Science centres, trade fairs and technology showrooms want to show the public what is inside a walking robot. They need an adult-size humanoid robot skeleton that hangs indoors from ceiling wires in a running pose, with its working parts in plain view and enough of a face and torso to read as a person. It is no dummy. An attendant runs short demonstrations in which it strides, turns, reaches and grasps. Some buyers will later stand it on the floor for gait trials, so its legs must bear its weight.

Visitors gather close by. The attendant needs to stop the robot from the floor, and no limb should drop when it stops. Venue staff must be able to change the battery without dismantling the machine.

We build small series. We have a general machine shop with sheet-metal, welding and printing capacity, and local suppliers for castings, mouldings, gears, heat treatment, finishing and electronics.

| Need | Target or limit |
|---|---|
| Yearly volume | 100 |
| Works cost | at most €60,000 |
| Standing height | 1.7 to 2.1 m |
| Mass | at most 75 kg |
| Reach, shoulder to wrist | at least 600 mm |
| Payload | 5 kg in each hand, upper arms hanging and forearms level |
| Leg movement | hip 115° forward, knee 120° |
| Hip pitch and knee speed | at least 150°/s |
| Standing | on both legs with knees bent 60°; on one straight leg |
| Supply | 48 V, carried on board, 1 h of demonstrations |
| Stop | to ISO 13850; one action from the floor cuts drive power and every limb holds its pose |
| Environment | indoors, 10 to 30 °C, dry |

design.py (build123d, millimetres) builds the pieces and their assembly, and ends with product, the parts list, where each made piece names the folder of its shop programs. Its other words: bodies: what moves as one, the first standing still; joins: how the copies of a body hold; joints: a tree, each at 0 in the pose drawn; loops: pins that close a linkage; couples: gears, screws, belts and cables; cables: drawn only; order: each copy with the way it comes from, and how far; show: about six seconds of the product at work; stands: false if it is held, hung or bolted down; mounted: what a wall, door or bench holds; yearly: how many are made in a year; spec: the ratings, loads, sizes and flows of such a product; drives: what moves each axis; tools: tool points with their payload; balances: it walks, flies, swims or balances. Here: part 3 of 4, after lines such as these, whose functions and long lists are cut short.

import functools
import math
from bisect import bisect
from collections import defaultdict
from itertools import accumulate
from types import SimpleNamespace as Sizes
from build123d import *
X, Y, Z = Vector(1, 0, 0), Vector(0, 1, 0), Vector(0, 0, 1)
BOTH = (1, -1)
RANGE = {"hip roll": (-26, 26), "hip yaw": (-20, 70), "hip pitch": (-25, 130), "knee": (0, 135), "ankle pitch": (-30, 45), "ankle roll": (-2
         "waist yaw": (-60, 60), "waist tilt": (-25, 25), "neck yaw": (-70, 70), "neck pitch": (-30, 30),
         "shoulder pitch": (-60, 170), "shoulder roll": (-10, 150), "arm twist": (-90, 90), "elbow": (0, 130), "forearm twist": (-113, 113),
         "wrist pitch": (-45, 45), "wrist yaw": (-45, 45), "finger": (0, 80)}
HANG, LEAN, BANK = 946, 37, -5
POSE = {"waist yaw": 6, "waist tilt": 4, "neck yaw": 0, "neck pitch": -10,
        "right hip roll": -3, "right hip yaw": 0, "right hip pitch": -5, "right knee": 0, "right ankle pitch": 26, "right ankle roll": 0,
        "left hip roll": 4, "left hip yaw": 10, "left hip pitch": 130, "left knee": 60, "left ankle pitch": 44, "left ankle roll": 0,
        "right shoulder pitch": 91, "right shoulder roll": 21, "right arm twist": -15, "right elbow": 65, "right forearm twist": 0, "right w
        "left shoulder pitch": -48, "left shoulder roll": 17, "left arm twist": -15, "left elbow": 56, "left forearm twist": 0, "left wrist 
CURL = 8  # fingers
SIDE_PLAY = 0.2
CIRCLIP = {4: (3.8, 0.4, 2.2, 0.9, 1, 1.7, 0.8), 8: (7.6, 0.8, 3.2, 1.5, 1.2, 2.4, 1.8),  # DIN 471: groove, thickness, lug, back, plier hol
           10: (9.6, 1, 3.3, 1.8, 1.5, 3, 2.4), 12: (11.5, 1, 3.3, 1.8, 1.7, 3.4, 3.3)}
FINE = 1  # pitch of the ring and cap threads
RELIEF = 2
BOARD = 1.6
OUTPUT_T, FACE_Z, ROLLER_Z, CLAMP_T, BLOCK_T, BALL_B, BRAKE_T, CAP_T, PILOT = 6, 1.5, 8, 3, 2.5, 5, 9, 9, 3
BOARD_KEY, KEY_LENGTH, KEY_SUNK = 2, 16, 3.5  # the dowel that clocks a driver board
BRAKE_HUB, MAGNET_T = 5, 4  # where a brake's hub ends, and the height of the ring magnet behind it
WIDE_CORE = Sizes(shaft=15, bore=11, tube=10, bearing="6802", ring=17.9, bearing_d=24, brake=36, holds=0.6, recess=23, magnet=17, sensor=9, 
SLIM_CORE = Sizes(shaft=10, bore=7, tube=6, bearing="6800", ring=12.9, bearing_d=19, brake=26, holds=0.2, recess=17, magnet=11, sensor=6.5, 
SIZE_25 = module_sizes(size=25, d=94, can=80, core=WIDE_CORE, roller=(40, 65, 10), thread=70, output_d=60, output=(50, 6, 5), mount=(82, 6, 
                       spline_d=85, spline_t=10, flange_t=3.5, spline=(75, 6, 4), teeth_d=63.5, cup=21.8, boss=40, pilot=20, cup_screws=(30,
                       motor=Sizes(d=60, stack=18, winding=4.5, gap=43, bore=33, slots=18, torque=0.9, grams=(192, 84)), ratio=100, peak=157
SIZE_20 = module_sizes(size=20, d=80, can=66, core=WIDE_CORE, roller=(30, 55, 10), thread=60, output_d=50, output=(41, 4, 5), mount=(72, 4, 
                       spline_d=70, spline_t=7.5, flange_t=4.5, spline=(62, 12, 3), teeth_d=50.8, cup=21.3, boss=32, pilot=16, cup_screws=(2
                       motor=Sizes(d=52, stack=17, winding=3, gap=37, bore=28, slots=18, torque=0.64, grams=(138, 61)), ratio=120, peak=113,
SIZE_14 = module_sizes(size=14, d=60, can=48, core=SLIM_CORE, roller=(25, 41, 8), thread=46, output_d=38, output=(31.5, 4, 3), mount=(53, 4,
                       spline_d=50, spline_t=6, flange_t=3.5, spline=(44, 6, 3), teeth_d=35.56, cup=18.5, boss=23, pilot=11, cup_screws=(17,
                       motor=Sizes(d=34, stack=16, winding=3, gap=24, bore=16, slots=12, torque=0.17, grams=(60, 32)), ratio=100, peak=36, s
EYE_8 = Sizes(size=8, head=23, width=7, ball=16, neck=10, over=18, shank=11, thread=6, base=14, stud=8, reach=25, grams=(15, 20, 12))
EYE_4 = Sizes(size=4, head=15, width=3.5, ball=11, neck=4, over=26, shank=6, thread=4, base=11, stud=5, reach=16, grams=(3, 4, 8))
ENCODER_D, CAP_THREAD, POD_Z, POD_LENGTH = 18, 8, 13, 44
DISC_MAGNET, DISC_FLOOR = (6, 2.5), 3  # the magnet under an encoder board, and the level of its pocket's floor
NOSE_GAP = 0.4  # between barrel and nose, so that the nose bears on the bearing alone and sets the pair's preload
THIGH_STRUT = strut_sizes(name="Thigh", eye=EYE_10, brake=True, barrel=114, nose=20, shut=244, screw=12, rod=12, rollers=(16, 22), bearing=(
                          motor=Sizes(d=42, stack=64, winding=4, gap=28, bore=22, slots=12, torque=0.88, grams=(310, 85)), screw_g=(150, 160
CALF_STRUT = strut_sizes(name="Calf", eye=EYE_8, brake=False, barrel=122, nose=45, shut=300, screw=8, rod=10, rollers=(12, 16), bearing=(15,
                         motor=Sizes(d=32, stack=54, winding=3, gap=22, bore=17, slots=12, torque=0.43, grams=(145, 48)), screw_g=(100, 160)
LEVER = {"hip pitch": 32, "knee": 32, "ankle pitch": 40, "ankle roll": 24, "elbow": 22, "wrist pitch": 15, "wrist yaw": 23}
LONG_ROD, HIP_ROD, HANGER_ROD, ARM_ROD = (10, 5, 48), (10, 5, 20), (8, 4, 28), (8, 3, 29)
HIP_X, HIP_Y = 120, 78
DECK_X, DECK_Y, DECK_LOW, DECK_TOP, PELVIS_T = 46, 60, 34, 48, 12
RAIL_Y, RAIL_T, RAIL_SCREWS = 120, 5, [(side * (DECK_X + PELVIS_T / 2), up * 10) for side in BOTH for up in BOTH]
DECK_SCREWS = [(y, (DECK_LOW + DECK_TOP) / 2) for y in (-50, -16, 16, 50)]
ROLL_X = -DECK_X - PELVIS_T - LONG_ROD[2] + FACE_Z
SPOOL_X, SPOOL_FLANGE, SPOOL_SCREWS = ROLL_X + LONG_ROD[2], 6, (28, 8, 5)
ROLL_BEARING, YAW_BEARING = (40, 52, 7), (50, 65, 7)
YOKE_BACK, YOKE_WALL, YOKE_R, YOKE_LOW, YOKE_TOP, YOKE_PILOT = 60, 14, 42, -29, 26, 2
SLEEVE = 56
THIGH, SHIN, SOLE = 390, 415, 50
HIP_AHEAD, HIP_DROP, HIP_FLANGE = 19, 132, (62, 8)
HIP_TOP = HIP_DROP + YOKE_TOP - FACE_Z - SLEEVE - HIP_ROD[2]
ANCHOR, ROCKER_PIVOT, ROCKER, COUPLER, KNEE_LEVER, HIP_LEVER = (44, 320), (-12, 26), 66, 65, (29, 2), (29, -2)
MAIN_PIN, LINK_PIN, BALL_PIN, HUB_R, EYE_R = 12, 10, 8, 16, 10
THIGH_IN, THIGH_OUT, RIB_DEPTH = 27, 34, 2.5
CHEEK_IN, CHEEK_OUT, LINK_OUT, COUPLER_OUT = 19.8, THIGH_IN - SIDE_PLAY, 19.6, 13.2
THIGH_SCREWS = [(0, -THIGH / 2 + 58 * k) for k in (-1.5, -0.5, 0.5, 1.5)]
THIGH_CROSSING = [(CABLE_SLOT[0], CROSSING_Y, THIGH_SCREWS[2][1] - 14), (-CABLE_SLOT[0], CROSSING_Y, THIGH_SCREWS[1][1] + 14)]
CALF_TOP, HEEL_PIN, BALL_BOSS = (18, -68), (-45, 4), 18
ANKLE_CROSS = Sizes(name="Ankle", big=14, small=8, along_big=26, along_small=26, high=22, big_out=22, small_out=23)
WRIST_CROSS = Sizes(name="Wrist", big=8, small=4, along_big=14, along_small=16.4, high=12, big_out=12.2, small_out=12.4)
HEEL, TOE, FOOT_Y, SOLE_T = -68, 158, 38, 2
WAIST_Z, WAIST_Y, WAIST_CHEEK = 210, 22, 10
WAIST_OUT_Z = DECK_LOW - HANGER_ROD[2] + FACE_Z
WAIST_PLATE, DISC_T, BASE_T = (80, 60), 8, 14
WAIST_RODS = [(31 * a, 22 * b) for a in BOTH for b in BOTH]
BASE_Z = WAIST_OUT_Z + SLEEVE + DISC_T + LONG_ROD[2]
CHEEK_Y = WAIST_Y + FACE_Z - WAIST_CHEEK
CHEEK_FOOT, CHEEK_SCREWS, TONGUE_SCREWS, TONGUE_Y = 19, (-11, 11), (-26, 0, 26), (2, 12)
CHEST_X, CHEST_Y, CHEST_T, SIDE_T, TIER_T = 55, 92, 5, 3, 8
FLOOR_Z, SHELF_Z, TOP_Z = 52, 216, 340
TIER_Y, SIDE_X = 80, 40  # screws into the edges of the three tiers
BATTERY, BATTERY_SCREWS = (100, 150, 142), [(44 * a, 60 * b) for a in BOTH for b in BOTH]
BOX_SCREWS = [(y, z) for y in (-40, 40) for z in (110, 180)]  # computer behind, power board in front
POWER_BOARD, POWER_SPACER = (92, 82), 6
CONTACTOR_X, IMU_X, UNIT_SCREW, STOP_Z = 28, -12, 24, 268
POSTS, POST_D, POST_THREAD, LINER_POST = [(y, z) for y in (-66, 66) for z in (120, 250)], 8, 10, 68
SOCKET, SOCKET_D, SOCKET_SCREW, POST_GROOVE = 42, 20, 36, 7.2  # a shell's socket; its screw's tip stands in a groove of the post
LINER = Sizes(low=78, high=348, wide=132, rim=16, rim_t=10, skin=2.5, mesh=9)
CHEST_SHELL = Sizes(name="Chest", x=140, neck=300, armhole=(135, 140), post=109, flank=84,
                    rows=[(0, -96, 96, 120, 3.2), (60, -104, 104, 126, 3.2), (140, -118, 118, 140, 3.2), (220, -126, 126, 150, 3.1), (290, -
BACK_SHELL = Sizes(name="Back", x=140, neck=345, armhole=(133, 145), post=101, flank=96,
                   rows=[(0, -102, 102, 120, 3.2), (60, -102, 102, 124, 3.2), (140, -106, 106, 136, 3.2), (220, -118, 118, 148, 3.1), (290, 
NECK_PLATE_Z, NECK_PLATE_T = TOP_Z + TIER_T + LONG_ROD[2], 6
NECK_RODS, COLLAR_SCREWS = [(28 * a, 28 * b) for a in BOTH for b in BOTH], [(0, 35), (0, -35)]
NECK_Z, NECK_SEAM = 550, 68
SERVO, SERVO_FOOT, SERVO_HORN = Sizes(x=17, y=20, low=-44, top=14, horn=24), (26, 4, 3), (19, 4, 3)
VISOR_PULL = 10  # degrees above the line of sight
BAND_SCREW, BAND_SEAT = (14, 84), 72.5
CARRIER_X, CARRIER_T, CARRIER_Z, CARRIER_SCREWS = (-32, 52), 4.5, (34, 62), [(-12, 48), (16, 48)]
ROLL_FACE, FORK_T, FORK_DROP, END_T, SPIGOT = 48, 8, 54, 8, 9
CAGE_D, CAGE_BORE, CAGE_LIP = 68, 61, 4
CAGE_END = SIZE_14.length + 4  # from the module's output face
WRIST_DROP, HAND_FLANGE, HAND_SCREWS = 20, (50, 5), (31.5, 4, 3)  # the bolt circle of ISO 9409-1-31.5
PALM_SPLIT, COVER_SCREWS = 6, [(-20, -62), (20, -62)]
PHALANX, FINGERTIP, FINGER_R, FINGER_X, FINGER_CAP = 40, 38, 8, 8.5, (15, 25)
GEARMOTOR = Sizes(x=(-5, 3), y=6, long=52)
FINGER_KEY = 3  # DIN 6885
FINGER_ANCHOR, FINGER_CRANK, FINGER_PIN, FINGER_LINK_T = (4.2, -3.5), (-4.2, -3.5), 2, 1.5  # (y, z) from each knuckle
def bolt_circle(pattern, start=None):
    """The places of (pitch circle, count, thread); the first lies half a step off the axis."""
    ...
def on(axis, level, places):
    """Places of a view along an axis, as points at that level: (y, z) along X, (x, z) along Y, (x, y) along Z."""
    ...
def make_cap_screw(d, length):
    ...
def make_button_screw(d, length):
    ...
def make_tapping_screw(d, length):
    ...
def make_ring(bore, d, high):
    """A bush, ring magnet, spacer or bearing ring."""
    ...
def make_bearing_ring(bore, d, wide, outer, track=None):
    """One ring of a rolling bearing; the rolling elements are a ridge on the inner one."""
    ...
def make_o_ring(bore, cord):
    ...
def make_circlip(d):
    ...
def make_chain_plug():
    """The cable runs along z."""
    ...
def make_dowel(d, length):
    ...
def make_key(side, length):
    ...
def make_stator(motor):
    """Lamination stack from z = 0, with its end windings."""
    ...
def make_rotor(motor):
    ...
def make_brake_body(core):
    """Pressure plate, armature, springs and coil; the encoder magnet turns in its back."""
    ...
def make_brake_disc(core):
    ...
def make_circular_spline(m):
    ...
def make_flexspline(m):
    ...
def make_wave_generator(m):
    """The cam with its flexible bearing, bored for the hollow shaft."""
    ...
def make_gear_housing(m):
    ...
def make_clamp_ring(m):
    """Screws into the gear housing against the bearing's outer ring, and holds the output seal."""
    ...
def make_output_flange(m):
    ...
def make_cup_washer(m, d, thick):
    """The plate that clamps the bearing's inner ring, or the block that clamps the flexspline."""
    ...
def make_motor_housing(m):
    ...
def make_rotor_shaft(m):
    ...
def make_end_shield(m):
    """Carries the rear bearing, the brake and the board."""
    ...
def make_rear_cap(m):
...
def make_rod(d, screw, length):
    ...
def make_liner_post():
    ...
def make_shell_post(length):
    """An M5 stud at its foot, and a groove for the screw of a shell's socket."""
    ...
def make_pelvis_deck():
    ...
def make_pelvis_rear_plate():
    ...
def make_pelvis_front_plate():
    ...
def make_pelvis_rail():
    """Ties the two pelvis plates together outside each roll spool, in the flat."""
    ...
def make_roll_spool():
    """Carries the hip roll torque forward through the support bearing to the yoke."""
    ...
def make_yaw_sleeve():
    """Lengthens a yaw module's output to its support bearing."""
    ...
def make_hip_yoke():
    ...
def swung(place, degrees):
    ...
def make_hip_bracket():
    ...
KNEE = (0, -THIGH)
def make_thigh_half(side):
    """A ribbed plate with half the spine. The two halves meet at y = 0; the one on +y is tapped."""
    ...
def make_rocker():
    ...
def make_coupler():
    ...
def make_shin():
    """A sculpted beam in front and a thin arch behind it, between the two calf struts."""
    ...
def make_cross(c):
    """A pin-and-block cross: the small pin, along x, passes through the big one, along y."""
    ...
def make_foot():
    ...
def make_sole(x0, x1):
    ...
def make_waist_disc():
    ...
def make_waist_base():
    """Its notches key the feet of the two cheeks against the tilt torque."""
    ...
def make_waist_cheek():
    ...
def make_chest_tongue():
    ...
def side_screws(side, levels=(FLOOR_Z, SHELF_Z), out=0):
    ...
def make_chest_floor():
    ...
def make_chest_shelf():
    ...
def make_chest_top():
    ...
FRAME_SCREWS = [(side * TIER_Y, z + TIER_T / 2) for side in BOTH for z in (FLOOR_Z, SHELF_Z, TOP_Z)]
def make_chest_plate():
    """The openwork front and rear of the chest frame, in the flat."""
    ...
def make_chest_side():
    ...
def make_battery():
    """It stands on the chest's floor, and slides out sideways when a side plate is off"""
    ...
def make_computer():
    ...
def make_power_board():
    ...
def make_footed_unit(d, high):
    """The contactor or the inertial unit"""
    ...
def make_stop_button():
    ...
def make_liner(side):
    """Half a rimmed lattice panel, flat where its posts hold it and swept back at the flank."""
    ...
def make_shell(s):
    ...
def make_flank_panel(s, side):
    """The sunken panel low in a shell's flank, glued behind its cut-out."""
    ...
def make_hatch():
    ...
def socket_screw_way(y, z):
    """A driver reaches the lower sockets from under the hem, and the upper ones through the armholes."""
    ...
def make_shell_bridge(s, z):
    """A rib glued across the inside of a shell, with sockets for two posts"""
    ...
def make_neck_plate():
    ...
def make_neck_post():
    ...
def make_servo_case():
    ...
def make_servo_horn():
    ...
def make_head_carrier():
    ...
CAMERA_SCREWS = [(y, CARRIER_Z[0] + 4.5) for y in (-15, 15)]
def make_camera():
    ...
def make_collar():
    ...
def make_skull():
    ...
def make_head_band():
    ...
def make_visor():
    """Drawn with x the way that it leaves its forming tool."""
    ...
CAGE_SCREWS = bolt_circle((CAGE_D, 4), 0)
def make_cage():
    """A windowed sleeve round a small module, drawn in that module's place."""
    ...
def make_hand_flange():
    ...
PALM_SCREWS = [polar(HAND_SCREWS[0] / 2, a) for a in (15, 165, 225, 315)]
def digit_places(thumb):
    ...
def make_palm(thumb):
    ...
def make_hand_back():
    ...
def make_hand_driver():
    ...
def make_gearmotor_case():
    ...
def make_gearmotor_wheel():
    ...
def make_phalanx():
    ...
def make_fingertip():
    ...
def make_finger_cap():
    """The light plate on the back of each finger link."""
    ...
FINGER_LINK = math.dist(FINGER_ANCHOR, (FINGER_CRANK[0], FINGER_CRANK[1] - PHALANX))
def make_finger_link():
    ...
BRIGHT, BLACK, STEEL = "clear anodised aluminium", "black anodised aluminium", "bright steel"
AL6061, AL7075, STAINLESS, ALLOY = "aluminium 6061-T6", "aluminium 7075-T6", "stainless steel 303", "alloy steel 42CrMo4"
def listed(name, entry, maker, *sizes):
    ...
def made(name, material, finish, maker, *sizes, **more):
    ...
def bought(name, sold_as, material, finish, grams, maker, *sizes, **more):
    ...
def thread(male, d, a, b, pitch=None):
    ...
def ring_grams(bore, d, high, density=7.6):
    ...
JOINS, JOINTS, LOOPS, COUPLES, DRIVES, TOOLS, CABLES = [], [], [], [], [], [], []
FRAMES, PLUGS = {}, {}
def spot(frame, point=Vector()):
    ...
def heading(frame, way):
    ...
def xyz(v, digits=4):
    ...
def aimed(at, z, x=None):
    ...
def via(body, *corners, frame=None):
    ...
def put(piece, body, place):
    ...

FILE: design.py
class Bench:
    """The steps of one assembly. Ways are given in a frame, which is that of the piece unless another is named."""

    def __init__(self, name=""):
        self.name, self.steps = name, []

    def step(self, copies, frame, way, travel):
        self.steps.append({"put": copies, "from": xyz(heading(frame, way), 6), "travel": round(travel)} if self.steps else {"put": copies})

    def fit(self, piece, body, place, way=Z, travel=30, join=None):
        copy = put(piece, body, place)
        self.step([copy], place, way, travel)
        if join:
            JOINS.append([copy, *join])
        return copy

    def several(self, piece, body, places, way=Z, travel=30):
        copies = [put(piece, body, place) for place in places]
        self.step(copies, places[0], way, travel)
        return copies

    def bring(self, group, frame, way, travel):
        self.steps.append({"group": group.name, "steps": group.steps})
        self.step(["@" + group.name], frame, way, travel)

    def screws(self, d, length, body, frame, points, head, kind="Cap", sunk=2):
        standard, maker = {"Cap": ("ISO4762 M", make_cap_screw), "Button": ("ISO7380 M", make_button_screw), "Tapping": ("TAPPING ", make_tapping_screw)}[kind]
        piece = listed(f"{kind} screw {d}x{length}", {"bought": f"{standard}{d}x{length}"}, maker, d, length)
        return self.several(piece, body, [frame * aimed(p, head) for p in points], Z, length + sunk)

    def waist_screws(self, d, length, body, frame, points, head):
        """Screws in a waist, such as that of a spool, come in from the side."""
        for p in points:
            screw = self.screws(d, length, body, frame, [p], head)
            self.steps[-1] = {"put": screw, "path": [xyz(heading(frame, way)) for way in (head * (length + 2), (p - head * p.dot(head)) * 3)]}

    def plug(self, run, flat, way, travel, join=None):
        """A chain's plug, midway along a straight run of its cable. The way that its flat side looks, and the way in, are the link's."""
        (body, a), (_, b) = run
        piece = bought("Chain plug", "XT30 (2+2) in-line plug and socket, keyed, 15 A, 30 A peak", "PA6", "black plastic", 4, make_chain_plug)
        copy = put(piece, body, aimed((a + b) / 2, b - a, heading(FRAMES[body], flat).cross(b - a)))
        self.step([copy], FRAMES[body], way, travel)
        if join:
            JOINS.append([copy, *join])

    def rods(self, size, body, frame, points, along, way=Z):
        piece = made(f"Spacer rod {size[0]}x{size[2]}", AL7075, BRIGHT, make_rod, *size)
        return self.several(piece, body, [frame * aimed(p, along) for p in points], way, 5)

    def bush(self, d, length, body, host, frame, mouth, inward):
        # Bushes, dowels and the large bearings are drawn at nominal size in their seats; their tolerance class makes the press
        outside = d + (2 if d > 4 else 1.5)
        piece = bought(f"Bush {d}x{length}", f"wrapped composite bush {d} x {outside} x {length}", "steel lined with bronze and PTFE", "bronze", ring_grams(d, outside, length), make_ring, d, outside, length)
        return self.fit(piece, body, frame * aimed(mouth, inward), -Z, length + 1, (host, "press"))

    def bushes(self, d, length, body, host, frame, at, axis, half):
        for side in BOTH:
            self.bush(d, length, body, host, frame, at + axis * (side * half), axis * -side)

    def pin(self, d, half, body, frame, at, axis):
        """A headed pin from the side that the axis points to, and its circlip."""
        grip = pin_grip(half)
        pin = self.fit(made(f"Pin {d}x{grip:.0f}", ALLOY, "ground steel", make_pin, d, grip), body, frame * aimed(at + axis * half, -axis), -Z, grip + 5)
        groove, thick = CIRCLIP[d][:2]
        sold_as, grams = f"shaft circlip DIN 471 {d} x {thick}, groove {groove} x {thick + 0.1:.1f}", ring_grams(groove, groove + 1.9 * CIRCLIP[d][3], thick)
        self.fit(bought(f"Circlip {d}", sold_as, "spring steel", "blackened steel", grams, make_circlip, d, flexible=True), body, frame * aimed(at - axis * (half + 0.15), -axis), Z, 8)
        return pin

    def bearing(self, name, sold_as, size, grams, fixed, turning, place, way, track=None):
        rings = [put(bought(f"{name} {ring} ring", sold_as, "bearing steel", "ground steel", g, make_bearing_ring, *size, ring == "outer", track), body, place)
                 for ring, g, body in zip(("outer", "inner"), grams, (fixed, turning))]
        self.step(rings, place, way, size[2] + 20)
        return rings

    def support(self, size, host, fixed, turning, place, way):
        text = " x ".join(map(str, size))
        outer, inner = self.bearing(f"Support bearing {size[0]}", f"thin section bearing {text}, radial", size, (0.6 * size[0], 0.4 * size[0]), fixed, turning, place, way)
        JOINS.append([outer, host, "press"])
        return inner


def pivot(name, on_body, moves, frame, axis, kind="hinge", **more):
    JOINTS.append({"name": name, "type": kind, "on": on_body, "moves": moves, "at": xyz(frame.position), "axis": xyz(heading(frame, axis), 6), **more})


def close_loop(a, b, frame, axis, **more):
    LOOPS.append({"between": [a, b], "at": xyz(frame.position), "axis": xyz(heading(frame, axis), 6), **more})


def about(axis, degrees):
    return Location((0, 0, 0), tuple(axis), degrees)


def main_axis(name, on_body, moves, at, axis):
    """One of the robot's axes. Returns the frame of the link that it moves, in the pose."""
    frame, low, high = FRAMES[on_body] * Pos(at), *RANGE[name.removeprefix("left ").removeprefix("right ")]
    pivot(name, on_body, moves, frame, axis, range=[low - POSE[name], high - POSE[name]])
    FRAMES[moves] = frame * about(axis, POSE[name])
    return FRAMES[moves]


def motor_pieces(name, motor, sensors=""):
    sold_as = f"frameless torque motor {motor.d} x {motor.stack}, bore {motor.bore}, {motor.torque} N m, 48 V{sensors}"
    return (bought(f"{name} stator", sold_as, "laminated silicon steel", "copper", motor.grams[0], make_stator, motor),
            bought(f"{name} rotor", sold_as, "steel ring with neodymium magnets", "nickel", motor.grams[1], make_rotor, motor))


def fit_brake(bench, core, fixed, turning, place, way, host):
    sold_as = f"spring-applied brake {core.holds} N m, 48 V, bore {core.shaft}, {core.brake} x {BRAKE_T}"
    body = put(bought(f"Brake {core.brake} body", sold_as, "steel", "zinc steel", core.brake_g[0], make_brake_body, core), fixed, place)
    rotor = put(bought(f"Brake {core.brake} disc", sold_as, "steel", "grey steel", core.brake_g[1], make_brake_disc, core), turning, place)
    bench.step([body, rotor], place, way, 20)
    JOINS.append([body, host, "glue"])
    return rotor


def ring_magnet(core):
    bore, d, high = core.tube, core.magnet, MAGNET_T
    return bought(f"Encoder magnet {d}x{bore}", f"encoder ring magnet {d} x {bore} x {high}, N45SH, magnetised across", "neodymium", "nickel", ring_grams(bore, d, high), make_ring, bore + 0.1, d, high)


def disc_magnet():
    d, high = DISC_MAGNET
    return bought(f"Encoder magnet {d}", f"encoder disc magnet {d} x {high}, magnetised across", "neodymium", "nickel", ring_grams(0, d, high), make_dowel, d, high)


def driver_board(core):
    return made(f"Driver board {core.board}", "FR4", "green plastic", make_round_board, core.board, core.hole, core.key)

def rotary_module(m, joint, place, name=None, output=0):
    """Builds the module of a joint, at a place in that joint's frame. Returns its bench and its rear cap."""
    j = next(j for j in JOINTS if j["name"] == joint)
    name, fixed, moving, c, n = name or joint, j["on"], j["moves"], m.core, m.size
    rest = Pos(j["at"]) * Location((0, 0, 0), FRAMES[fixed].orientation)
    still, out, spun = rest * place, FRAMES[moving] * place * Rot(0, 0, output), f"{name} rotor"
    JOINTS.append({"name": spun, "type": "hinge", "on": fixed, "moves": spun, "at": xyz(spot(still, Z * m.stack_z)), "axis": j["axis"]})
    reducer = f"strain wave reducer, high-torque hollow cup component set {n}, {m.ratio} to 1"

    gear = Bench(f"{name} module")
    housing = gear.fit(made(f"Gear housing {n}", AL6061, BLACK, make_gear_housing, m, threads=[thread(False, m.thread, FACE_Z, ROLLER_Z + 0.5 - RELIEF, FINE)]), fixed, still)
    text = " x ".join(map(str, m.roller))
    outer, inner = gear.bearing(f"Crossed roller bearing {m.roller[0]}", f"crossed roller bearing {text}, split outer ring", m.roller, m.roller_g, fixed, moving, still * Pos(Z * ROLLER_Z), -Z)
    gear.fit(made(f"Clamp ring {n}", AL6061, BLACK, make_clamp_ring, m, threads=[thread(True, m.thread, FACE_Z, ROLLER_Z, FINE)]), fixed, still, -Z, 10)
    gear.fit(listed(f"Output seal {n}", {"bought": f"ORING {m.output_d - 0.4}x1.5"}, make_o_ring, m.output_d - 0.4, 1.5), fixed, still * Pos(Z * 4.4), -Z, 8)
    flange = gear.fit(made(f"Output flange {n}", AL7075, BRIGHT, make_output_flange, m), moving, out, -Z, 35, (inner, "press"))
    gear.fit(made(f"Bearing clamp plate {n}", AL7075, BRIGHT, make_cup_washer, m, m.roller[0] + 5, CLAMP_T), moving, out * Pos(Z * m.roller_end), Z, 40)
    cup = gear.fit(bought(f"Flexspline {n}", reducer, "alloy steel", STEEL, m.gear_g[1], make_flexspline, m), moving, out, Z, 40)
    gear.fit(made(f"Flexspline clamp block {n}", AL7075, BRIGHT, make_cup_washer, m, m.boss, BLOCK_T), moving, out * Pos(Z * (m.cup_z + m.boss_t)), Z, 35)
    gear.screws(m.cup_screws[2], 20 if m is SIZE_25 else 16, moving, out, on(Z, m.cup_z + m.boss_t + BLOCK_T, bolt_circle(m.cup_screws)), Z, sunk=30)
    gear.fit(bought(f"Circular spline {n}", reducer, "cast iron", "grey steel", m.gear_g[0], make_circular_spline, m), fixed, still, Z, 15)
    tube = gear.fit(made(f"Encoder tube {n}", "stainless steel 304", "stainless steel", make_encoder_tube, m), moving, out, Z, 60, (flange, "glue"))

    stator_piece, rotor_piece = motor_pieces(f"Motor {m.motor.d}", m.motor, ", with sine and cosine Hall elements for 3.3 V")
    spindle = Bench(f"{name} spindle")
    shaft = spindle.fit(made(f"Rotor shaft {n}", STAINLESS, "stainless steel", make_rotor_shaft, m), spun, still)
    rotor = spindle.fit(rotor_piece, spun, still * Pos(Z * m.stack_z), Z, 45, (shaft, "glue"))
    ball_bearing = f"Bearing {c.bearing}", f"ball bearing {c.bearing}-2RS C3, {c.shaft} x {c.bearing_d} x {BALL_B}", (c.shaft, c.bearing_d, BALL_B), (4, 3), fixed, spun
    rear = spindle.bearing(*ball_bearing, still * Pos(Z * m.rear_z), Z, c.ring + 0.6)

    motor = Bench(f"{name} motor")
    can = motor.fit(made(f"Motor housing {n}", AL6061, BLACK, make_motor_housing, m), fixed, still)
    front = motor.bearing(*ball_bearing, still * Pos(Z * m.front_z), Z, c.ring + 0.6)
    stator = motor.fit(stator_piece, fixed, still * Pos(Z * m.stack_z), Z, 35, (can, "glue"))
    motor.bring(spindle, still, Z, 60)
    cam = motor.fit(bought(f"Wave generator {n}", reducer, "bearing steel", STEEL, m.gear_g[2], make_wave_generator, m), spun, still, -Z, 20, (shaft, "press"))

    gear.bring(motor, still, Z, 65)
    gear.screws(m.spline[2], 20 if m is SIZE_25 else 16, fixed, still, on(Z, m.motor_z + m.flange_t, bolt_circle(m.spline, 0)), Z, sunk=m.length - m.motor_z)
    shield = gear.fit(made(f"End shield {n}", AL6061, BLACK, make_end_shield, m), fixed, still, Z, 25, (rear[0], "press"))
    brake = fit_brake(gear, c, fixed, spun, still * Pos(Z * m.brake_z), Z, shield)
    JOINS.append([brake, shaft, "glue"])
    JOINS.extend([a, b, "press"] for a, b in ((outer, housing), (front[0], can), (front[1], shaft), (rear[1], shaft)))
    gear.fit(ring_magnet(c), moving, out * Pos(Z * (m.brake_z + BRAKE_HUB + 0.5)), Z, 10, (tube, "glue"))
    key = listed("Board dowel", {"bought": f"ISO2338 {BOARD_KEY}x{KEY_LENGTH}"}, make_dowel, BOARD_KEY, KEY_LENGTH)
    gear.fit(key, fixed, still * Pos(*c.key, m.brake_z + 1 - KEY_SUNK), Z, 20, (shield, "press"))
    gear.fit(driver_board(c), fixed, still * Pos(Z * m.board_z), Z, 10)
    cap = gear.fit(made(f"Rear cap {n}", AL6061, BLACK, make_rear_cap, m), fixed, still, Z, 15)
    gear.screws(m.cap_screws[2], 20 if c is WIDE_CORE else 25, fixed, still, on(Z, m.board_z + BOARD + 1.5 - 2.6 * (c is WIDE_CORE), bolt_circle(m.cap_screws, m.cap_start)), Z)

    COUPLES.append({"follows": spun, "drive": joint, "ratio": -m.ratio, "between": [cam, cup], "unit": True})
    DRIVES.append({"joint": joint, "by": [stator, rotor], "rated": m.rated, "peak": m.peak, "speed": m.speed, "brake": True})
    PLUGS[name] = Sizes(m=m, fixed=fixed, moving=moving, still=still, out=out)
    return gear, cap


def strut(s, name, joint, top, tip, pins, also=None):
    """Builds the strut that drives a joint, between two ends, each (body, frame); pins are their axes there. One of a pair turns another joint also."""
    e, barrel, rod, nut = s.eye, f"{name} barrel", f"{name} rod", f"{name} nut"
    along = tip[1].position - top[1].position
    length, along = along.length, along.normalized()
    base = aimed(top[1].position, along, heading(top[1], pins[0]).cross(along))
    eye = base * Pos(Z * length)
    if also:
        pivot(barrel, top[0], barrel, base, Z, "ball")
        close_loop(rod, tip[0], eye, Y, type="ball")
    else:
        pivot(barrel, top[0], barrel, base, Y)
        close_loop(rod, tip[0], eye, Y)
    pivot(rod, barrel, rod, base * Pos(Z * s.nose_z), Z, "slide")
    pivot(nut, barrel, nut, base * Pos(Z * s.stack_z), Z)

    rod_end = f"wide-angle rod end, {e.size} mm ball {'stud' if e is EYE_4 else 'bore'}, M{e.thread}"
    screw = f"inverted planetary roller screw {s.screw} x {s.lead}, nut {s.barrel} long, rod {s.rod}"
    stator_piece, rotor_piece = motor_pieces(f"{s.name} motor", s.motor)
    bearing = f"Angular bearing {s.bearing[0]}", f"angular contact ball bearing {s.bearing[0]} x {s.motor.d} x {s.bearing[1]}", (s.bearing[0], s.motor.d, s.bearing[1]), s.bearing_g, barrel, nut

    def fit_end(bench, male, body, place, end, pin):
        kind = "male" if male else "female"
        threads = [thread(True, e.thread, e.base, e.base + e.stud - 0.5) if male else thread(False, e.thread, e.base - 0.6, e.reach)]
        stud = {"threads": [thread(True, e.thread, e.over / 2, e.over / 2 + 6)]} if e is EYE_4 else {}
        head = put(bought(f"Rod end {e.size} {kind}", f"{rod_end}, {kind}", "alloy steel", "blackened steel", e.grams[not male], make_rod_end, e, male, threads=threads), body, place)
        ball = put(bought(f"Rod end {e.size} {kind} ball", f"{rod_end}, {kind}", "bearing steel", "chrome", e.grams[2], make_ball, e, **stud), end[0], end[1] * aimed(Vector(), pin))
        bench.step([head, ball], place, -Z, e.reach - e.base + e.stud)

    spindle = Bench(f"{name} screw")
    long_nut = spindle.fit(bought(f"{s.name} roller nut", screw, "bearing steel", STEEL, s.screw_g[0], make_roller_nut, s), nut, base)
    shaft = spindle.fit(bought(f"{s.name} roller screw", screw, "bearing steel", "chrome", s.screw_g[1], make_roller_screw, s, threads=[thread(True, e.thread, -e.reach, -e.base)]), rod, eye, Z, s.barrel)
    rotor = spindle.fit(rotor_piece, nut, base * Pos(Z * s.stack_z), -Z, s.barrel, (long_nut, "glue"))

    bench = Bench(f"{name} strut")
    ends = [thread(True, s.d, s.barrel_z, s.barrel_z + CAP_THREAD, FINE), thread(True, s.d, s.nose_z - CAP_THREAD, s.nose_z - NOSE_GAP, FINE)]
    tube = bench.fit(made(f"{s.name} barrel", AL7075, BLACK, make_barrel, s, threads=ends), barrel, base)
    stator = bench.fit(stator_piece, barrel, base * Pos(Z * s.stack_z), -Z, s.barrel, (tube, "glue"))
    bench.bring(spindle, base, Z, s.barrel + 5)
    for z, way in ((s.barrel_z, -Z), (s.nose_z - s.bearing[1], Z)):
        JOINS.append([bench.bearing(*bearing, base * Pos(Z * z), way)[1], long_nut, "press"])  # the outer rings slide, between cap and nose
    bench.steps[-1]["travel"] = round(length - s.nose_z + 10)
    plug = bench.fit(made(f"Nut plug {s.rollers[0]}", AL7075, BRIGHT, make_nut_plug, s), nut, base, -Z, 8, (long_nut, "press"))

    tail = Bench(f"{name} cap")
    mouths = [thread(False, s.d, s.barrel_z + RELIEF, s.barrel_z + CAP_THREAD, FINE), thread(False, e.thread, e.base, s.room_z)]
    cap = tail.fit(made(f"Strut cap {s.d}", AL7075, BLACK, make_strut_cap, s, threads=mouths), barrel, base)
    board = driver_board(SLIM_CORE) if s.brake else made("Encoder board", "FR4", "green plastic", make_round_board, ENCODER_D, 0)
    tail.fit(board, barrel, base * aimed(Z * (s.board_z + BOARD), -Z), -Z, 30, (cap, "glue"))
    if s.brake:
        JOINS.append([fit_brake(bench, WIDE_CORE, barrel, nut, base * aimed(Z * (s.magnet_z + BRAKE_T), -Z), Z, cap), plug, "press"])
    magnet, sunk = (ring_magnet(SLIM_CORE), 0) if s.brake else (disc_magnet(), DISC_FLOOR - DISC_MAGNET[1])
    bench.fit(magnet, nut, base * Pos(Z * (s.magnet_z + sunk)), -Z, 8, (plug, "glue"))
    bench.bring(tail, base, -Z, 25)

    guide = Bench(f"{name} nose")
    nose = guide.fit(made(f"{s.name} strut nose", AL7075, BLACK, make_strut_nose, s, threads=[thread(False, s.d, s.nose_z - CAP_THREAD, s.nose_z - RELIEF, FINE)]), barrel, base)
    guide.bush(s.rod, s.bush, barrel, nose, base, Z * (s.nose_z + s.nose), -Z)
    bench.bring(guide, base, Z, length - s.nose_z + 10)
    key = made(f"Guide key {s.rod}", "phosphor bronze", "bronze", make_guide_key, s)
    bench.fit(key, barrel, base * aimed((s.rod / 2 - s.key[1], 0, s.key_z), X, Z), Z, s.cap_d / 2, (nose, "glue"))
    if e is EYE_8:
        pod = bought("Strut drive", "potted miniature servo drive 48 V, 5 A, 15 A peak, an XT30 (2+2) socket in each end, 15 A through", "aluminium", "black plastic", 22, make_drive_pod)
        bench.fit(pod, barrel, base * Pos(Z * (s.barrel_z + POD_Z)), -X, 10, (tube, "glue"))
    fit_end(bench, True, barrel, base, top, pins[0])
    fit_end(bench, False, rod, eye * Rot(0, 180, 0), tip, pins[1])

    COUPLES.append({"follows": nut, "drive": rod, "ratio": -360 / s.lead, "between": [long_nut, shaft], "unit": True})
    lever = LEVER[joint.partition(" ")[2]]
    rated, peak = (round(force * lever / 1000 * (2 if also else 1), 1) for force in (s.rated, s.peak))
    DRIVES.append({"joint": joint, "by": [stator, rotor], "rated": rated, "peak": peak, "speed": round(math.degrees(s.speed / lever)), "brake": s.brake} | ({"with": also} if also else {}))
    PLUGS[name] = Sizes(s=s, body=barrel, base=base)
    return bench


def rocker_pin(lever, flexion):
    """Where rod, rocker and coupler meet, and where the coupler meets the lever, seen from the knee."""
    end = swung(lever, -flexion)
    reach = (end[0] - ROCKER_PIVOT[0], end[1] - ROCKER_PIVOT[1])
    span = math.hypot(*reach)
    arm = swung([v * ROCKER / span for v in reach], math.degrees(math.acos((ROCKER**2 + span**2 - COUPLER**2) / (2 * ROCKER * span))))
    return (ROCKER_PIVOT[0] + arm[0], ROCKER_PIVOT[1] + arm[1]), end


def side_point(place, y=0):
    return Vector(place[0], y, place[1])


def four_bar(bench, joint, thigh, other, frame, lever, outer):
    """Rocker, coupler and strut of the knee or of hip pitch. Returns the place of the coupler's free end."""
    meet, end = rocker_pin(lever, POSE[joint])
    rocker, coupler = f"{joint} rocker", f"{joint} coupler"
    laid = lambda a: frame * aimed(side_point(a), (side_point(meet) - side_point(a)).cross(Y), side_point(meet) - side_point(a))
    pivot(rocker, thigh, rocker, laid(ROCKER_PIVOT), Y)
    pivot(coupler, rocker, coupler, frame * Pos(side_point(meet)), Y)
    close_loop(coupler, other, laid(end), Y)
    for body, piece, place in ((rocker, made("Rocker", AL7075, BRIGHT, make_rocker), laid(ROCKER_PIVOT)), (coupler, made("Coupler", AL7075, BRIGHT, make_coupler), laid(end))):
        link = Bench(body)
        copy = link.fit(piece, body, place)
        link.bushes(LINK_PIN, 12, body, copy, place, Vector(), Y, LINK_OUT)
        if body == coupler:
            link.bushes(LINK_PIN, 6, body, copy, place, X * COUPLER, Y, COUPLER_OUT)
        bench.bring(link, place, X if body == rocker else -Z, 90)
    bench.pin(LINK_PIN, THIGH_OUT, thigh, frame, side_point(ROCKER_PIVOT), outer)
    bench.bring(strut(THIGH_STRUT, joint, joint, (thigh, frame * Pos(side_point(ANCHOR))), (rocker, frame * Pos(side_point(meet))), (Y, Y)), frame, X, 50)
    bench.pin(LINK_PIN, THIGH_OUT, thigh, frame, side_point(ANCHOR), outer)
    bench.pin(LINK_PIN, LINK_OUT, rocker, frame, side_point(meet), outer)
    return frame * Pos(side_point(end))


def cross_pin(c):
    return made(f"{c.name} pin", ALLOY, "ground steel", make_pin, c.big, 2 * (c.big_out + SIDE_PLAY), c.small)


def build_leg(robot, side, s):
    """From the hip bracket down."""
    hip, thigh, shin, cross, foot = (f"{side} {link}" for link in ("hip", "thigh", "shin", "ankle cross", "foot"))
    at_thigh = main_axis(f"{side} hip pitch", hip, thigh, Vector(HIP_AHEAD, 0, -HIP_DROP), -Y)
    at_shin = main_axis(f"{side} knee", thigh, shin, Z * -THIGH, Y)
    at_cross = main_axis(f"{side} ankle pitch", shin, cross, Z * -SHIN, Y)
    at_foot = main_axis(f"{side} ankle roll", cross, foot, Vector(), X * s)
    leg, outer, c = Bench(f"{side} leg"), Y * s, ANKLE_CROSS
    for half, name in ((1, "tapped"), (-1, "drilled")):
        copy = leg.fit(made(f"Thigh half {name}", AL7075, BRIGHT, make_thigh_half, half), thigh, at_thigh, Y * half)
        for place in ((0, 0), KNEE):
            leg.bush(MAIN_PIN, 6, thigh, copy, at_thigh, side_point(place, half * THIGH_OUT), Y * -half)
    leg.screws(5, 20, thigh, at_thigh, on(Y, -10, THIGH_SCREWS), -Y)
    leg.plug(via(thigh, *THIGH_CROSSING), Y, X, 60, (copy, "glue"))
    hip_end = four_bar(leg, f"{side} hip pitch", thigh, hip, at_thigh * Rot(0, 180, 0), HIP_LEVER, outer)
    knee_end = four_bar(leg, f"{side} knee", thigh, shin, at_thigh * Pos(Z * -THIGH), KNEE_LEVER, outer)
    copy = leg.fit(made("Shin", AL7075, BRIGHT, make_shin), shin, at_shin, -Z, 50)
    leg.bushes(c.big, 8, shin, copy, at_shin, Z * -SHIN, Y, c.big_out)
    leg.pin(MAIN_PIN, THIGH_OUT + SIDE_PLAY, shin, at_shin, Vector(), outer)
    leg.pin(LINK_PIN, CHEEK_OUT, shin, knee_end, Vector(), outer)
    leg.fit(made("Ankle cross", ALLOY, "zinc steel", make_cross, c), cross, at_cross, -Z)
    leg.fit(cross_pin(c), cross, at_cross * aimed(outer * (c.big_out + SIDE_PLAY), -outer, X), -Z, 50)
    shoe = Bench(foot)
    copy = shoe.fit(made("Foot", AL7075, BRIGHT, make_foot), foot, at_foot)
    shoe.bushes(c.small, 8, foot, copy, at_foot, Vector(), X, c.small_out)
    for name, span in (("Heel pad", (HEEL + 4, -35)), ("Toe pad", (78, TOE - 5))):
        shoe.fit(made(name, "rubber", "grey rubber", make_sole, *span), foot, at_foot * Pos(Z * -SOLE), -Z, 10, (copy, "glue"))
    leg.bring(shoe, at_foot, -Z, 40)
    leg.pin(c.small, c.small_out + SIDE_PLAY, cross, at_cross, Vector(), X)
    for k, name, *axes in ((s, "outer", "pitch", "roll"), (-s, "inner", "roll", "pitch")):
        y = k * (BALL_BOSS + EYE_8.over / 2)
        top, heel = side_point(CALF_TOP, y), side_point(HEEL_PIN, y)
        leg.bring(strut(CALF_STRUT, f"{side} {name} calf", f"{side} ankle {axes[0]}", (shin, at_shin * Pos(top)), (foot, at_foot * Pos(heel)), (-Y, -Y), f"{side} ankle {axes[1]}"), at_shin, Y * k, 50)
    leg.pin(BALL_PIN, BALL_BOSS + EYE_8.over, shin, at_shin, side_point(CALF_TOP), outer)
    leg.pin(BALL_PIN, BALL_BOSS + EYE_8.over, foot, at_foot, side_point(HEEL_PIN), outer)
    bracket = FRAMES[hip] * Pos(HIP_AHEAD, 0, -HIP_DROP)
    robot.fit(made("Hip bracket", AL7075, BRIGHT, make_hip_bracket), hip, bracket, -Z)
    robot.screws(5, 90, hip, FRAMES[hip], on(Z, HIP_TOP - HIP_DROP - HIP_FLANGE[1], bolt_circle(SIZE_20.output)), -Z)
    robot.bring(leg, bracket * about(-Y, POSE[f"{side} hip pitch"] / 2), -Z, 90)
    robot.pin(MAIN_PIN, THIGH_OUT + SIDE_PLAY, hip, at_thigh, Vector(), outer)
    robot.pin(LINK_PIN, CHEEK_OUT, hip, hip_end, Vector(), outer)


def sleeve():
    return made("Yaw sleeve", AL7075, BRIGHT, make_yaw_sleeve)


def build_pelvis(robot):
    at = FRAMES["pelvis"] = Pos(Z * HANG) * about(Y, LEAN) * about(X, BANK)
    at_waist = main_axis("waist yaw", "pelvis", "waist", Vector(), Z)
    deck = robot.fit(made("Pelvis deck", AL7075, BRIGHT, make_pelvis_deck), "pelvis", at)
    inner = robot.support(YAW_BEARING, deck, "pelvis", "waist", at * Pos(Z * (DECK_TOP - YAW_BEARING[2])), Z)
    robot.fit(made("Pelvis rear plate", AL7075, BRIGHT, make_pelvis_rear_plate), "pelvis", at, -X)
    robot.screws(5, 20, "pelvis", at, on(X, -DECK_X - PELVIS_T, DECK_SCREWS), -X)
    spools = {}
    for side, s in SIDES:
        yoke, axis = f"{side} hip yoke", at * Pos(Y * (s * HIP_Y))
        at_yoke = main_axis(f"{side} hip roll", "pelvis", yoke, Vector(HIP_X, s * HIP_Y, 0), X * s) * Pos(X * -HIP_X)
        module = rotary_module(SIZE_25, f"{side} hip roll", aimed(X * (ROLL_X - HIP_X), -X, Y * s))[0]
        module.rods(LONG_ROD, yoke, at_yoke, on(X, ROLL_X, bolt_circle(SIZE_25.output)), X)
        spools[side] = module.fit(made("Roll spool", AL7075, BRIGHT, make_roll_spool), yoke, at_yoke * aimed(X * SPOOL_X, X, Y))
        module.waist_screws(5, 60, yoke, at_yoke, on(X, SPOOL_X + SPOOL_FLANGE, bolt_circle(SIZE_25.output)), X)
        robot.rods(LONG_ROD, "pelvis", axis, on(X, -DECK_X - PELVIS_T, bolt_circle(SIZE_25.mount)), -X)
        robot.bring(module, at, -X, 190)
        robot.screws(5, 70, "pelvis", axis, on(X, -DECK_X, bolt_circle(SIZE_25.mount)), X)
    robot.rods(HANGER_ROD, "pelvis", at, on(Z, DECK_LOW, bolt_circle(SIZE_20.mount)), -Z)
    robot.bring(rotary_module(SIZE_20, "waist yaw", aimed(Z * WAIST_OUT_Z, -Z, X))[0], at, -Z, 60)
    robot.screws(4, 50, "pelvis", at, on(Z, DECK_TOP, bolt_circle(SIZE_20.mount)), Z)
    robot.fit(sleeve(), "waist", at_waist * Pos(Z * WAIST_OUT_Z), Z, 60, (inner, "press"))
    plate = robot.fit(made("Pelvis front plate", AL7075, BRIGHT, make_pelvis_front_plate), "pelvis", at, X)
    robot.screws(5, 16, "pelvis", at, on(X, DECK_X + PELVIS_T - 4, DECK_SCREWS), X)
    for side, s in SIDES:
        robot.fit(made("Pelvis rail", AL6061, BRIGHT, make_pelvis_rail), "pelvis", at * aimed(Y * (s * RAIL_Y), Y * s, X))
        robot.screws(4, 12, "pelvis", at, on(Y, s * (RAIL_Y + RAIL_T), RAIL_SCREWS), Y * s, "Button")
        yoke, hip, at_yoke = f"{side} hip yoke", f"{side} hip", FRAMES[f"{side} hip yoke"]
        at_hip = main_axis(f"{side} hip yaw", yoke, hip, Vector(), Z * s)
        JOINS.append([robot.support(ROLL_BEARING, plate, "pelvis", yoke, at * aimed((DECK_X + PELVIS_T - ROLL_BEARING[2], s * HIP_Y, 0), X), Z), spools[side], "press"])
        block = robot.fit(made("Hip yoke", AL7075, BRIGHT, make_hip_yoke), yoke, at_yoke, X)
        robot.screws(5, 20, yoke, at_yoke, on(X, YOKE_WALL - YOKE_BACK, bolt_circle(SPOOL_SCREWS)), X)
        inner = robot.support(YAW_BEARING, block, yoke, hip, at_yoke * Pos(Z * YOKE_LOW), -Z)
        robot.bring(rotary_module(SIZE_20, f"{side} hip yaw", aimed(Z * (YOKE_TOP - FACE_Z), Z, Y * s))[0], at_yoke, Z, 20)
        robot.screws(4, 60, yoke, at_yoke, on(Z, YOKE_LOW, bolt_circle(SIZE_20.mount)), -Z)
        low = YOKE_TOP - FACE_Z - SLEEVE
        robot.fit(sleeve(), hip, at_hip * aimed(Z * (YOKE_TOP - FACE_Z), -Z, X), Z, 60, (inner, "press"))
        robot.rods(HIP_ROD, hip, at_hip, on(Z, low, bolt_circle(SIZE_20.output)), -Z)
        robot.plug(via(hip, Z * low, Z * (low - HIP_ROD[2])), X, -Z, 30)
        build_leg(robot, side, s)
    return deck


def build_waist(robot):
    at, at_chest = FRAMES["waist"], main_axis("waist tilt", "waist", "chest", Z * WAIST_Z, Y)
    disc_z = WAIST_OUT_Z + SLEEVE
    robot.fit(made("Waist disc", AL7075, BRIGHT, make_waist_disc), "waist", at * Pos(Z * disc_z))
    robot.screws(5, 70, "waist", at, on(Z, disc_z + DISC_T, bolt_circle(SIZE_20.output)), Z)
    robot.rods(LONG_ROD, "waist", at, on(Z, disc_z + DISC_T, WAIST_RODS), Z)
    robot.fit(made("Waist base", AL7075, BRIGHT, make_waist_base), "waist", at * Pos(Z * BASE_Z))
    robot.screws(5, 70, "waist", at, on(Z, BASE_Z + BASE_T, WAIST_RODS), Z)
    for side, s in SIDES:
        half = Rot(0, 0, 90 - 90 * s)
        cheek = at * Pos(Z * WAIST_Z) * half
        module = rotary_module(SIZE_20, "waist tilt", half * aimed(Y * WAIST_Y, Y, Z), f"{side} waist tilt")[0]
        module.fit(made("Waist cheek", AL7075, BRIGHT, make_waist_cheek), "waist", cheek, -Y)
        module.screws(4, 14, "waist", cheek, on(Y, CHEEK_Y + 4.2, bolt_circle(SIZE_20.mount)), -Y)
        module.fit(made("Chest tongue", AL7075, BRIGHT, make_chest_tongue), "chest", at_chest * half, -Y)
        module.screws(5, 20, "chest", at_chest * half, on(Y, TONGUE_Y[0] + 6, bolt_circle(SIZE_20.output)), -Y)
        robot.bring(module, cheek, Y, 40)
        robot.screws(6, 20, "waist", at * half, [Vector(x, CHEEK_Y + WAIST_CHEEK, BASE_Z + BASE_T / 2) for x in CHEEK_SCREWS], Y)
    twin = DRIVES.pop()  # both modules turn this one axis, and are listed as one drive under the first one's motor
    DRIVES[-1] |= {rating: DRIVES[-1][rating] + twin[rating] for rating in ("rated", "peak")}


def build_head():
    at_head, head = main_axis("neck pitch", "neck", "head", Z * NECK_Z, Y), Bench("neck and head")
    at, at_neck, top = FRAMES["chest"], FRAMES["neck"], NECK_PLATE_Z + NECK_PLATE_T
    head.fit(made("Neck plate", AL6061, BRIGHT, make_neck_plate), "chest", at * Pos(Z * NECK_PLATE_Z))
    head.bring(rotary_module(SIZE_14, "neck yaw", aimed(Z * (NECK_PLATE_Z + FACE_Z), -Z, X))[0], at, -Z, 20)
    head.screws(3, 10, "chest", at, on(Z, top - 3.1, bolt_circle(SIZE_14.mount)), Z)
    head.fit(made("Neck post", AL7075, BRIGHT, make_neck_post), "neck", at_neck * Pos(Z * (NECK_PLATE_Z + FACE_Z)))
    head.screws(3, 10, "neck", at_neck, on(Z, NECK_PLATE_Z + FACE_Z + 5, bolt_circle(SIZE_14.output)), Z)
    servo, place = "smart servo actuator 24 V, 10 N m peak, with absolute encoder", at_neck * Pos(Z * NECK_Z)
    feet = [thread(False, 3, p, p + Z * 7) for p in on(Z, SERVO.low, bolt_circle(SERVO_FOOT))]
    horn = [thread(False, 3, p, p + Y * 3.9) for p in on(Y, -SERVO.horn, bolt_circle(SERVO_HORN))]
    head.step([put(bought("Neck servo case", servo, "aluminium", "black plastic", 155, make_servo_case, threads=feet), "neck", place),
               put(bought("Neck servo horn", servo, "aluminium", BRIGHT, 12, make_servo_horn, threads=horn), "head", at_head)], place, Z, 10)
    DRIVES.append({"joint": "neck pitch", "by": head.steps[-1]["put"], "rated": 3, "peak": 10, "speed": 200})
    head.waist_screws(3, 10, "neck", place, on(Z, SERVO.low - 4, bolt_circle(SERVO_FOOT)), -Z)
    head.fit(made("Collar", "PA12", "#6f6c70 paint", make_collar), "chest", at, Z, 180)
    head.screws(2.9, 13, "chest", at, on(Z, NECK_PLATE_Z, COLLAR_SCREWS), -Z, "Tapping")
    head.fit(made("Head carrier", AL6061, BRIGHT, make_head_carrier), "head", at_head, -Y)
    head.screws(3, 8, "head", at_head, on(Y, -SERVO.horn - CARRIER_T, bolt_circle(SERVO_HORN)), -Y)
    head.fit(bought("Depth camera", "stereo depth camera 80 x 23 x 22, USB 5 V 2 W", "aluminium", "dark grey paint", 65, make_camera), "head", at_head, X)
    head.screws(3, 8, "head", at_head, on(X, CARRIER_X[1] + 4, CAMERA_SCREWS), X)
    head.fit(made("Skull", "PA12", "#6f6c70 paint", make_skull), "head", at_head, Vector(-1, 0, 1).normalized(), 200)
    head.screws(2.9, 13, "head", at_head, on(X, CARRIER_X[0] + CARRIER_T, CARRIER_SCREWS), X, "Tapping")
    face = Bench("face")
    band = face.fit(made("Head band", "PA12", "#c9cdd6 paint", make_head_band), "head", at_head)
    face.fit(made("Visor", "PC", "#0b0b0e plastic", make_visor), "head", at_head * Rot(0, -VISOR_PULL, 0), X, 30, (band, "glue"))
    head.bring(face, at_head, X, 120)
    for s in BOTH:
        head.screws(2.9, 9.5, "head", at_head, [side_point(BAND_SCREW, s * BAND_SEAT)], Y * s, "Tapping")
    head.rods(LONG_ROD, "chest", at, on(Z, NECK_PLATE_Z, NECK_RODS), -Z)
    head.fit(made("Chest top", AL6061, BRIGHT, make_chest_top), "chest", at, -Z, 80)
    head.screws(5, 60, "chest", at, on(Z, TOP_Z + 1.8, NECK_RODS), -Z)
    return head


def build_chest(robot):
    at, shelf_top = FRAMES["chest"], SHELF_Z + TIER_T
    main_axis("neck yaw", "chest", "neck", Vector(), Z)
    robot.fit(made("Chest floor", AL6061, BRIGHT, make_chest_floor), "chest", at)
    robot.screws(5, 12, "chest", at, [Vector(x, s * sum(TONGUE_Y) / 2, FLOOR_Z + TIER_T - 5.1) for x in TONGUE_SCREWS for s in BOTH], Z)
    sockets = [thread(False, 5, p, p + Z * 10) for p in on(Z, FLOOR_Z + TIER_T, BATTERY_SCREWS)]
    robot.fit(bought("Battery", "lithium-ion battery pack 48 V 15 Ah, 60 A peak, with switch, keyed socket, protection board, fuse and thermistor", "aluminium", "grey paint", 4000, make_battery, threads=sockets), "chest", at, Y, 180)
    robot.waist_screws(5, 16, "chest", at, on(Z, FLOOR_Z, BATTERY_SCREWS), -Z)
    shelf = Bench("chest shelf")
    shelf.fit(made("Chest shelf", AL6061, BRIGHT, make_chest_shelf), "chest", at)
    for name, sold_as, grams, x, size in (("Contactor", "DC contactor 100 A, 48 V coil, with precharge", 160, CONTACTOR_X, (34, 36)), ("Inertial unit", "six-axis inertial measurement unit, 5 V", 30, IMU_X, (28, 12))):
        shelf.fit(bought(name, sold_as, "PA6", "black plastic", grams, make_footed_unit, *size), "chest", at * Pos(x, 0, shelf_top))
        shelf.screws(4, 10, "chest", at, [Vector(x, s * UNIT_SCREW, shelf_top + 3) for s in BOTH], Z)

    def close_side(way):
        place, wall = at * aimed(way * CHEST_X, way, Z.cross(way)), Bench("chest front" if way.X > 0 else "chest rear")
        wall.fit(made("Chest plate", AL6061, BRIGHT, make_chest_plate), "chest", place)
        post = made("Liner post", AL7075, BRIGHT, make_liner_post, threads=[thread(False, 5, z, z + POST_THREAD) for z in (0, LINER_POST - POST_THREAD)])
        wall.several(post, "chest", [place * Pos(p) for p in on(Z, CHEST_T, POSTS)], Z, 10)
        wall.screws(5, 12, "chest", place, on(Z, 0, POSTS), -Z, "Button")
        if way.X > 0:
            spacer = bought("Board spacer", f"nylon spacer sleeve 3.2 x 6 x {POWER_SPACER}", "PA6", "white plastic", 0.1, make_ring, 3.2, 6, POWER_SPACER)
            wall.several(spacer, "chest", [place * Pos(p) for p in on(Z, CHEST_T, BOX_SCREWS)])
            wall.fit(made("Power board", "FR4", "green plastic", make_power_board), "chest", place * Pos(Z * (CHEST_T + POWER_SPACER)))
            wall.screws(3, 12, "chest", place, on(Z, CHEST_T + POWER_SPACER + BOARD, BOX_SCREWS), Z)
        else:
            wall.fit(bought("Computer", "fanless motion computer with field bus master and radio stop relay, 24 V 25 W", "aluminium", "dark grey paint", 380, make_computer), "chest", place * Pos(Z * CHEST_T))
            wall.screws(3, 8, "chest", place, on(Z, CHEST_T + 3, BOX_SCREWS), Z)
            sold_as = "emergency stop button, 40 mm mushroom, for a 22.3 mm panel hole, two NC contacts"
            wall.fit(bought("Stop button", sold_as, "PA6", "red plastic", 30, make_stop_button, threads=[thread(True, 22, -12, 0, FINE)]), "chest", place * Pos(0, STOP_Z, CHEST_T))
            wall.fit(bought("Stop button nut", sold_as, "PA6", "grey plastic", 2, make_ring, 22, 28, 4, threads=[thread(False, 22, 0, 4, FINE)]), "chest", place * Pos(0, STOP_Z, -4), -Z)
        robot.bring(wall, at, way, 40)

    close_side(-X)
    for level, group in ((FLOOR_Z, None), (SHELF_Z, shelf), (TOP_Z, build_head())):
        if group:
            robot.bring(group, at, X, 150)
        robot.screws(4, 12, "chest", at, [Vector(-CHEST_X - CHEST_T, s * TIER_Y, level + TIER_T / 2) for s in BOTH], -X)
    close_side(X)
    robot.screws(4, 12, "chest", at, on(X, CHEST_X + CHEST_T, FRAME_SCREWS), X)
    for s in BOTH:
        robot.fit(made("Chest side", AL6061, BRIGHT, make_chest_side), "chest", at * aimed(Y * (s * CHEST_Y), Y * s, X * -s))
        robot.screws(4, 10, "chest", at, side_screws(s, out=SIDE_T), Y * s, "Button")

def fit_shells(robot):
    for s, half in ((CHEST_SHELL, 0), (BACK_SHELL, 180)):
        at, x = FRAMES["chest"] * Rot(0, 0, half), CHEST_X + CHEST_T
        for side, k in SIDES:
            robot.fit(made(f"Lattice liner {side}", "PA12", "#dfe2dc plastic", make_liner, k), "chest", at * Pos(X * (x + LINER_POST)), X, 10)
        outer = made(f"{s.name} shell post", AL7075, BRIGHT, make_shell_post, s.post, threads=[thread(True, 5, -POST_THREAD, -RELIEF)])
        x += LINER_POST + LINER.skin
        robot.several(outer, "chest", [at * aimed(p, X) for p in on(X, x, POSTS)], Z, 15)
        cover, place = Bench(f"{s.name.lower()} shell"), at * Pos(X * s.x)
        shell = cover.fit(made(f"{s.name} shell", "ABS", "white plastic", make_shell, s), "chest", place)
        if s is CHEST_SHELL:
            cover.fit(made("Chest hatch", "PA12", "white paint", make_hatch), "chest", place, -X, 120, (shell, "glue"))
        for name, z in zip(("lower", "upper"), sorted({z for _, z in POSTS})):
            cover.fit(made(f"{s.name} shell {name} rib", "PA12", "white plastic", make_shell_bridge, s, z), "chest", place, -X, 110, (shell, "glue"))
        for side, k in SIDES:
            cover.fit(made(f"{s.name} flank panel {side}", "PA12", "white paint", make_flank_panel, s, k), "chest", place, -X, 80, (shell, "glue"))
        robot.bring(cover, at, X, SOCKET + 20)
        for y, z in POSTS:
            way = socket_screw_way(y, z)
            robot.screws(2.9, 6.5, "chest", at, [Vector(x + s.post - SOCKET_SCREW, y, z) + way * (POST_GROOVE / 2 + 6.5)], way, "Tapping", 110)


def build_finger(name, hand, place):
    """A worm gearmotor turns the first link; a crossed link curls the second."""
    first, second, tie = f"{name} phalanx", f"{name} tip", f"{name} link"
    at_first = place * about(-X, CURL)
    anchor = spot(at_first.inverse() * place, Vector(0, *FINGER_ANCHOR)) + Z * PHALANX
    crank = math.hypot(*FINGER_CRANK)
    angle = math.atan2(anchor.Z, anchor.Y) + math.acos((crank**2 + anchor.length**2 - FINGER_LINK**2) / (2 * crank * anchor.length)) - math.atan2(*FINGER_CRANK[::-1])
    at_second = at_first * Pos(Z * -PHALANX) * about(X, math.degrees(angle))
    x = GEARMOTOR.x[1] + 0.3
    a, b = place * Pos(x, *FINGER_ANCHOR), at_second * Pos(x, *FINGER_CRANK)
    pivot(name, hand, first, place, -X, range=[v - CURL for v in RANGE["finger"]])
    pivot(second, first, second, at_second, -X)
    pivot(tie, hand, tie, a, X)
    close_loop(tie, second, b, X)
    finger, sold_as = Bench(name), "micro worm gear motor with square hollow output, coreless 8 mm, 12 V, 0.5 N m"
    finger.step([case := put(bought("Finger gearmotor case", sold_as, "steel", "blackened steel", 20, make_gearmotor_case), hand, place),
                 wheel := put(bought("Finger gearmotor wheel", sold_as, "bronze", "bronze", 1, make_gearmotor_wheel), first, at_first)], place, Z, 0)
    finger.fit(made("Finger link", "stainless steel 304", "stainless steel", make_finger_link), tie, aimed(a.position, heading(place, X), b.position - a.position), Z, 5)
    tip = finger.fit(made("Fingertip", "PA12", "black plastic", make_fingertip), second, at_second, -X, 5)
    dowel = lambda piece, length: listed(piece, {"bought": f"ISO2338 {FINGER_PIN}x{length}"}, make_dowel, FINGER_PIN, length)
    finger.fit(dowel("Finger crank pin", 10), second, at_second * aimed((GEARMOTOR.x[0], *FINGER_CRANK), X), Z, 12, (tip, "glue"))
    link = finger.fit(made("Phalanx", "PA12", "black plastic", make_phalanx), first, at_first, -Y, 25)
    key = bought("Finger key", f"parallel key DIN 6885 B {FINGER_KEY} x {FINGER_KEY} x 16", "steel C45", STEEL, 1.1, make_key, FINGER_KEY, 16)
    JOINS.append([finger.fit(key, first, at_first, X, 20, (link, "glue")), wheel, "glue"])
    finger.fit(dowel("Finger pin", 16), first, at_first * aimed((-8, 0, -PHALANX), X), Z, 20, (link, "glue"))
    cap = made("Finger cap", "PA12", "#dcdde0 paint", make_finger_cap)
    finger.fit(cap, first, at_first * Pos(0, FINGER_R - 1.5, -PHALANX / 2), Y, 5, (link, "glue"))
    finger.fit(cap, second, at_second * Pos(0, 4, -12.2 - FINGER_CAP[1] / 2), Y, 5, (tip, "glue"))
    DRIVES.append({"joint": name, "by": [case, wheel], "rated": 0.5, "peak": 1, "speed": 90, "brake": True})  # it has no brake: the worm locks itself
    return finger, case


def build_hand(side, s):
    body, at, hand = f"{side} hand", FRAMES[f"{side} hand"], Bench(f"{side} hand")
    palm = hand.fit(made(f"Palm {side}", "PA12", "black plastic", make_palm, s), body, at)
    hand.fit(bought("Hand driver", "five-channel finger motor driver module, 24 V in, 12 V 1 A out", "FR4", "green plastic", 8, make_hand_driver), body, at, Y, 20, (palm, "glue"))
    for name, place in digit_places(s).items():
        finger, case = build_finger(f"{side} {name}", body, at * place)
        hand.bring(finger, at * place, -Z, GEARMOTOR.long + 5)
        JOINS.append([case, palm, "glue"])
    hand.fit(made("Hand back", "PA12", "#dcdde0 paint", make_hand_back), body, at, Y, 20)
    hand.screws(2.9, 9.5, body, at, on(Y, PALM_SPLIT + 3, COVER_SCREWS), Y, "Tapping")
    flange = hand.fit(made("Hand flange", AL7075, BRIGHT, make_hand_flange), body, at)
    hand.screws(2.9, 13, body, at, on(Z, -WRIST_DROP, PALM_SCREWS), Z, "Tapping")
    hand.bushes(WRIST_CROSS.small, 4, body, flange, at, Vector(), Y, WRIST_CROSS.small_out)
    return hand


def caged_module(bench, joint, fixed, moving, start):
    """A small module in its cage, whose output looks down the arm, and the rods on that output."""
    module = rotary_module(SIZE_14, joint, Rot(0, 0, 0), output=start)[0]
    at = PLUGS[joint].still
    module.fit(made("Cage", AL6061, BRIGHT, make_cage), fixed, at, -Z, CAGE_END + 10)
    module.screws(3, 10, fixed, at, on(Z, FACE_Z - CAGE_LIP, bolt_circle(SIZE_14.mount)), -Z)
    bench.bring(module, at, -Z, 20)
    for x, y in CAGE_SCREWS:
        bench.screws(4, 12, fixed, at, [Vector(x, y, CAGE_END - SPIGOT / 2)], Vector(x, y), "Button")
    bench.rods(ARM_ROD, moving, FRAMES[moving], on(Z, 0, bolt_circle(SIZE_14.output, 45 + start)), -Z)
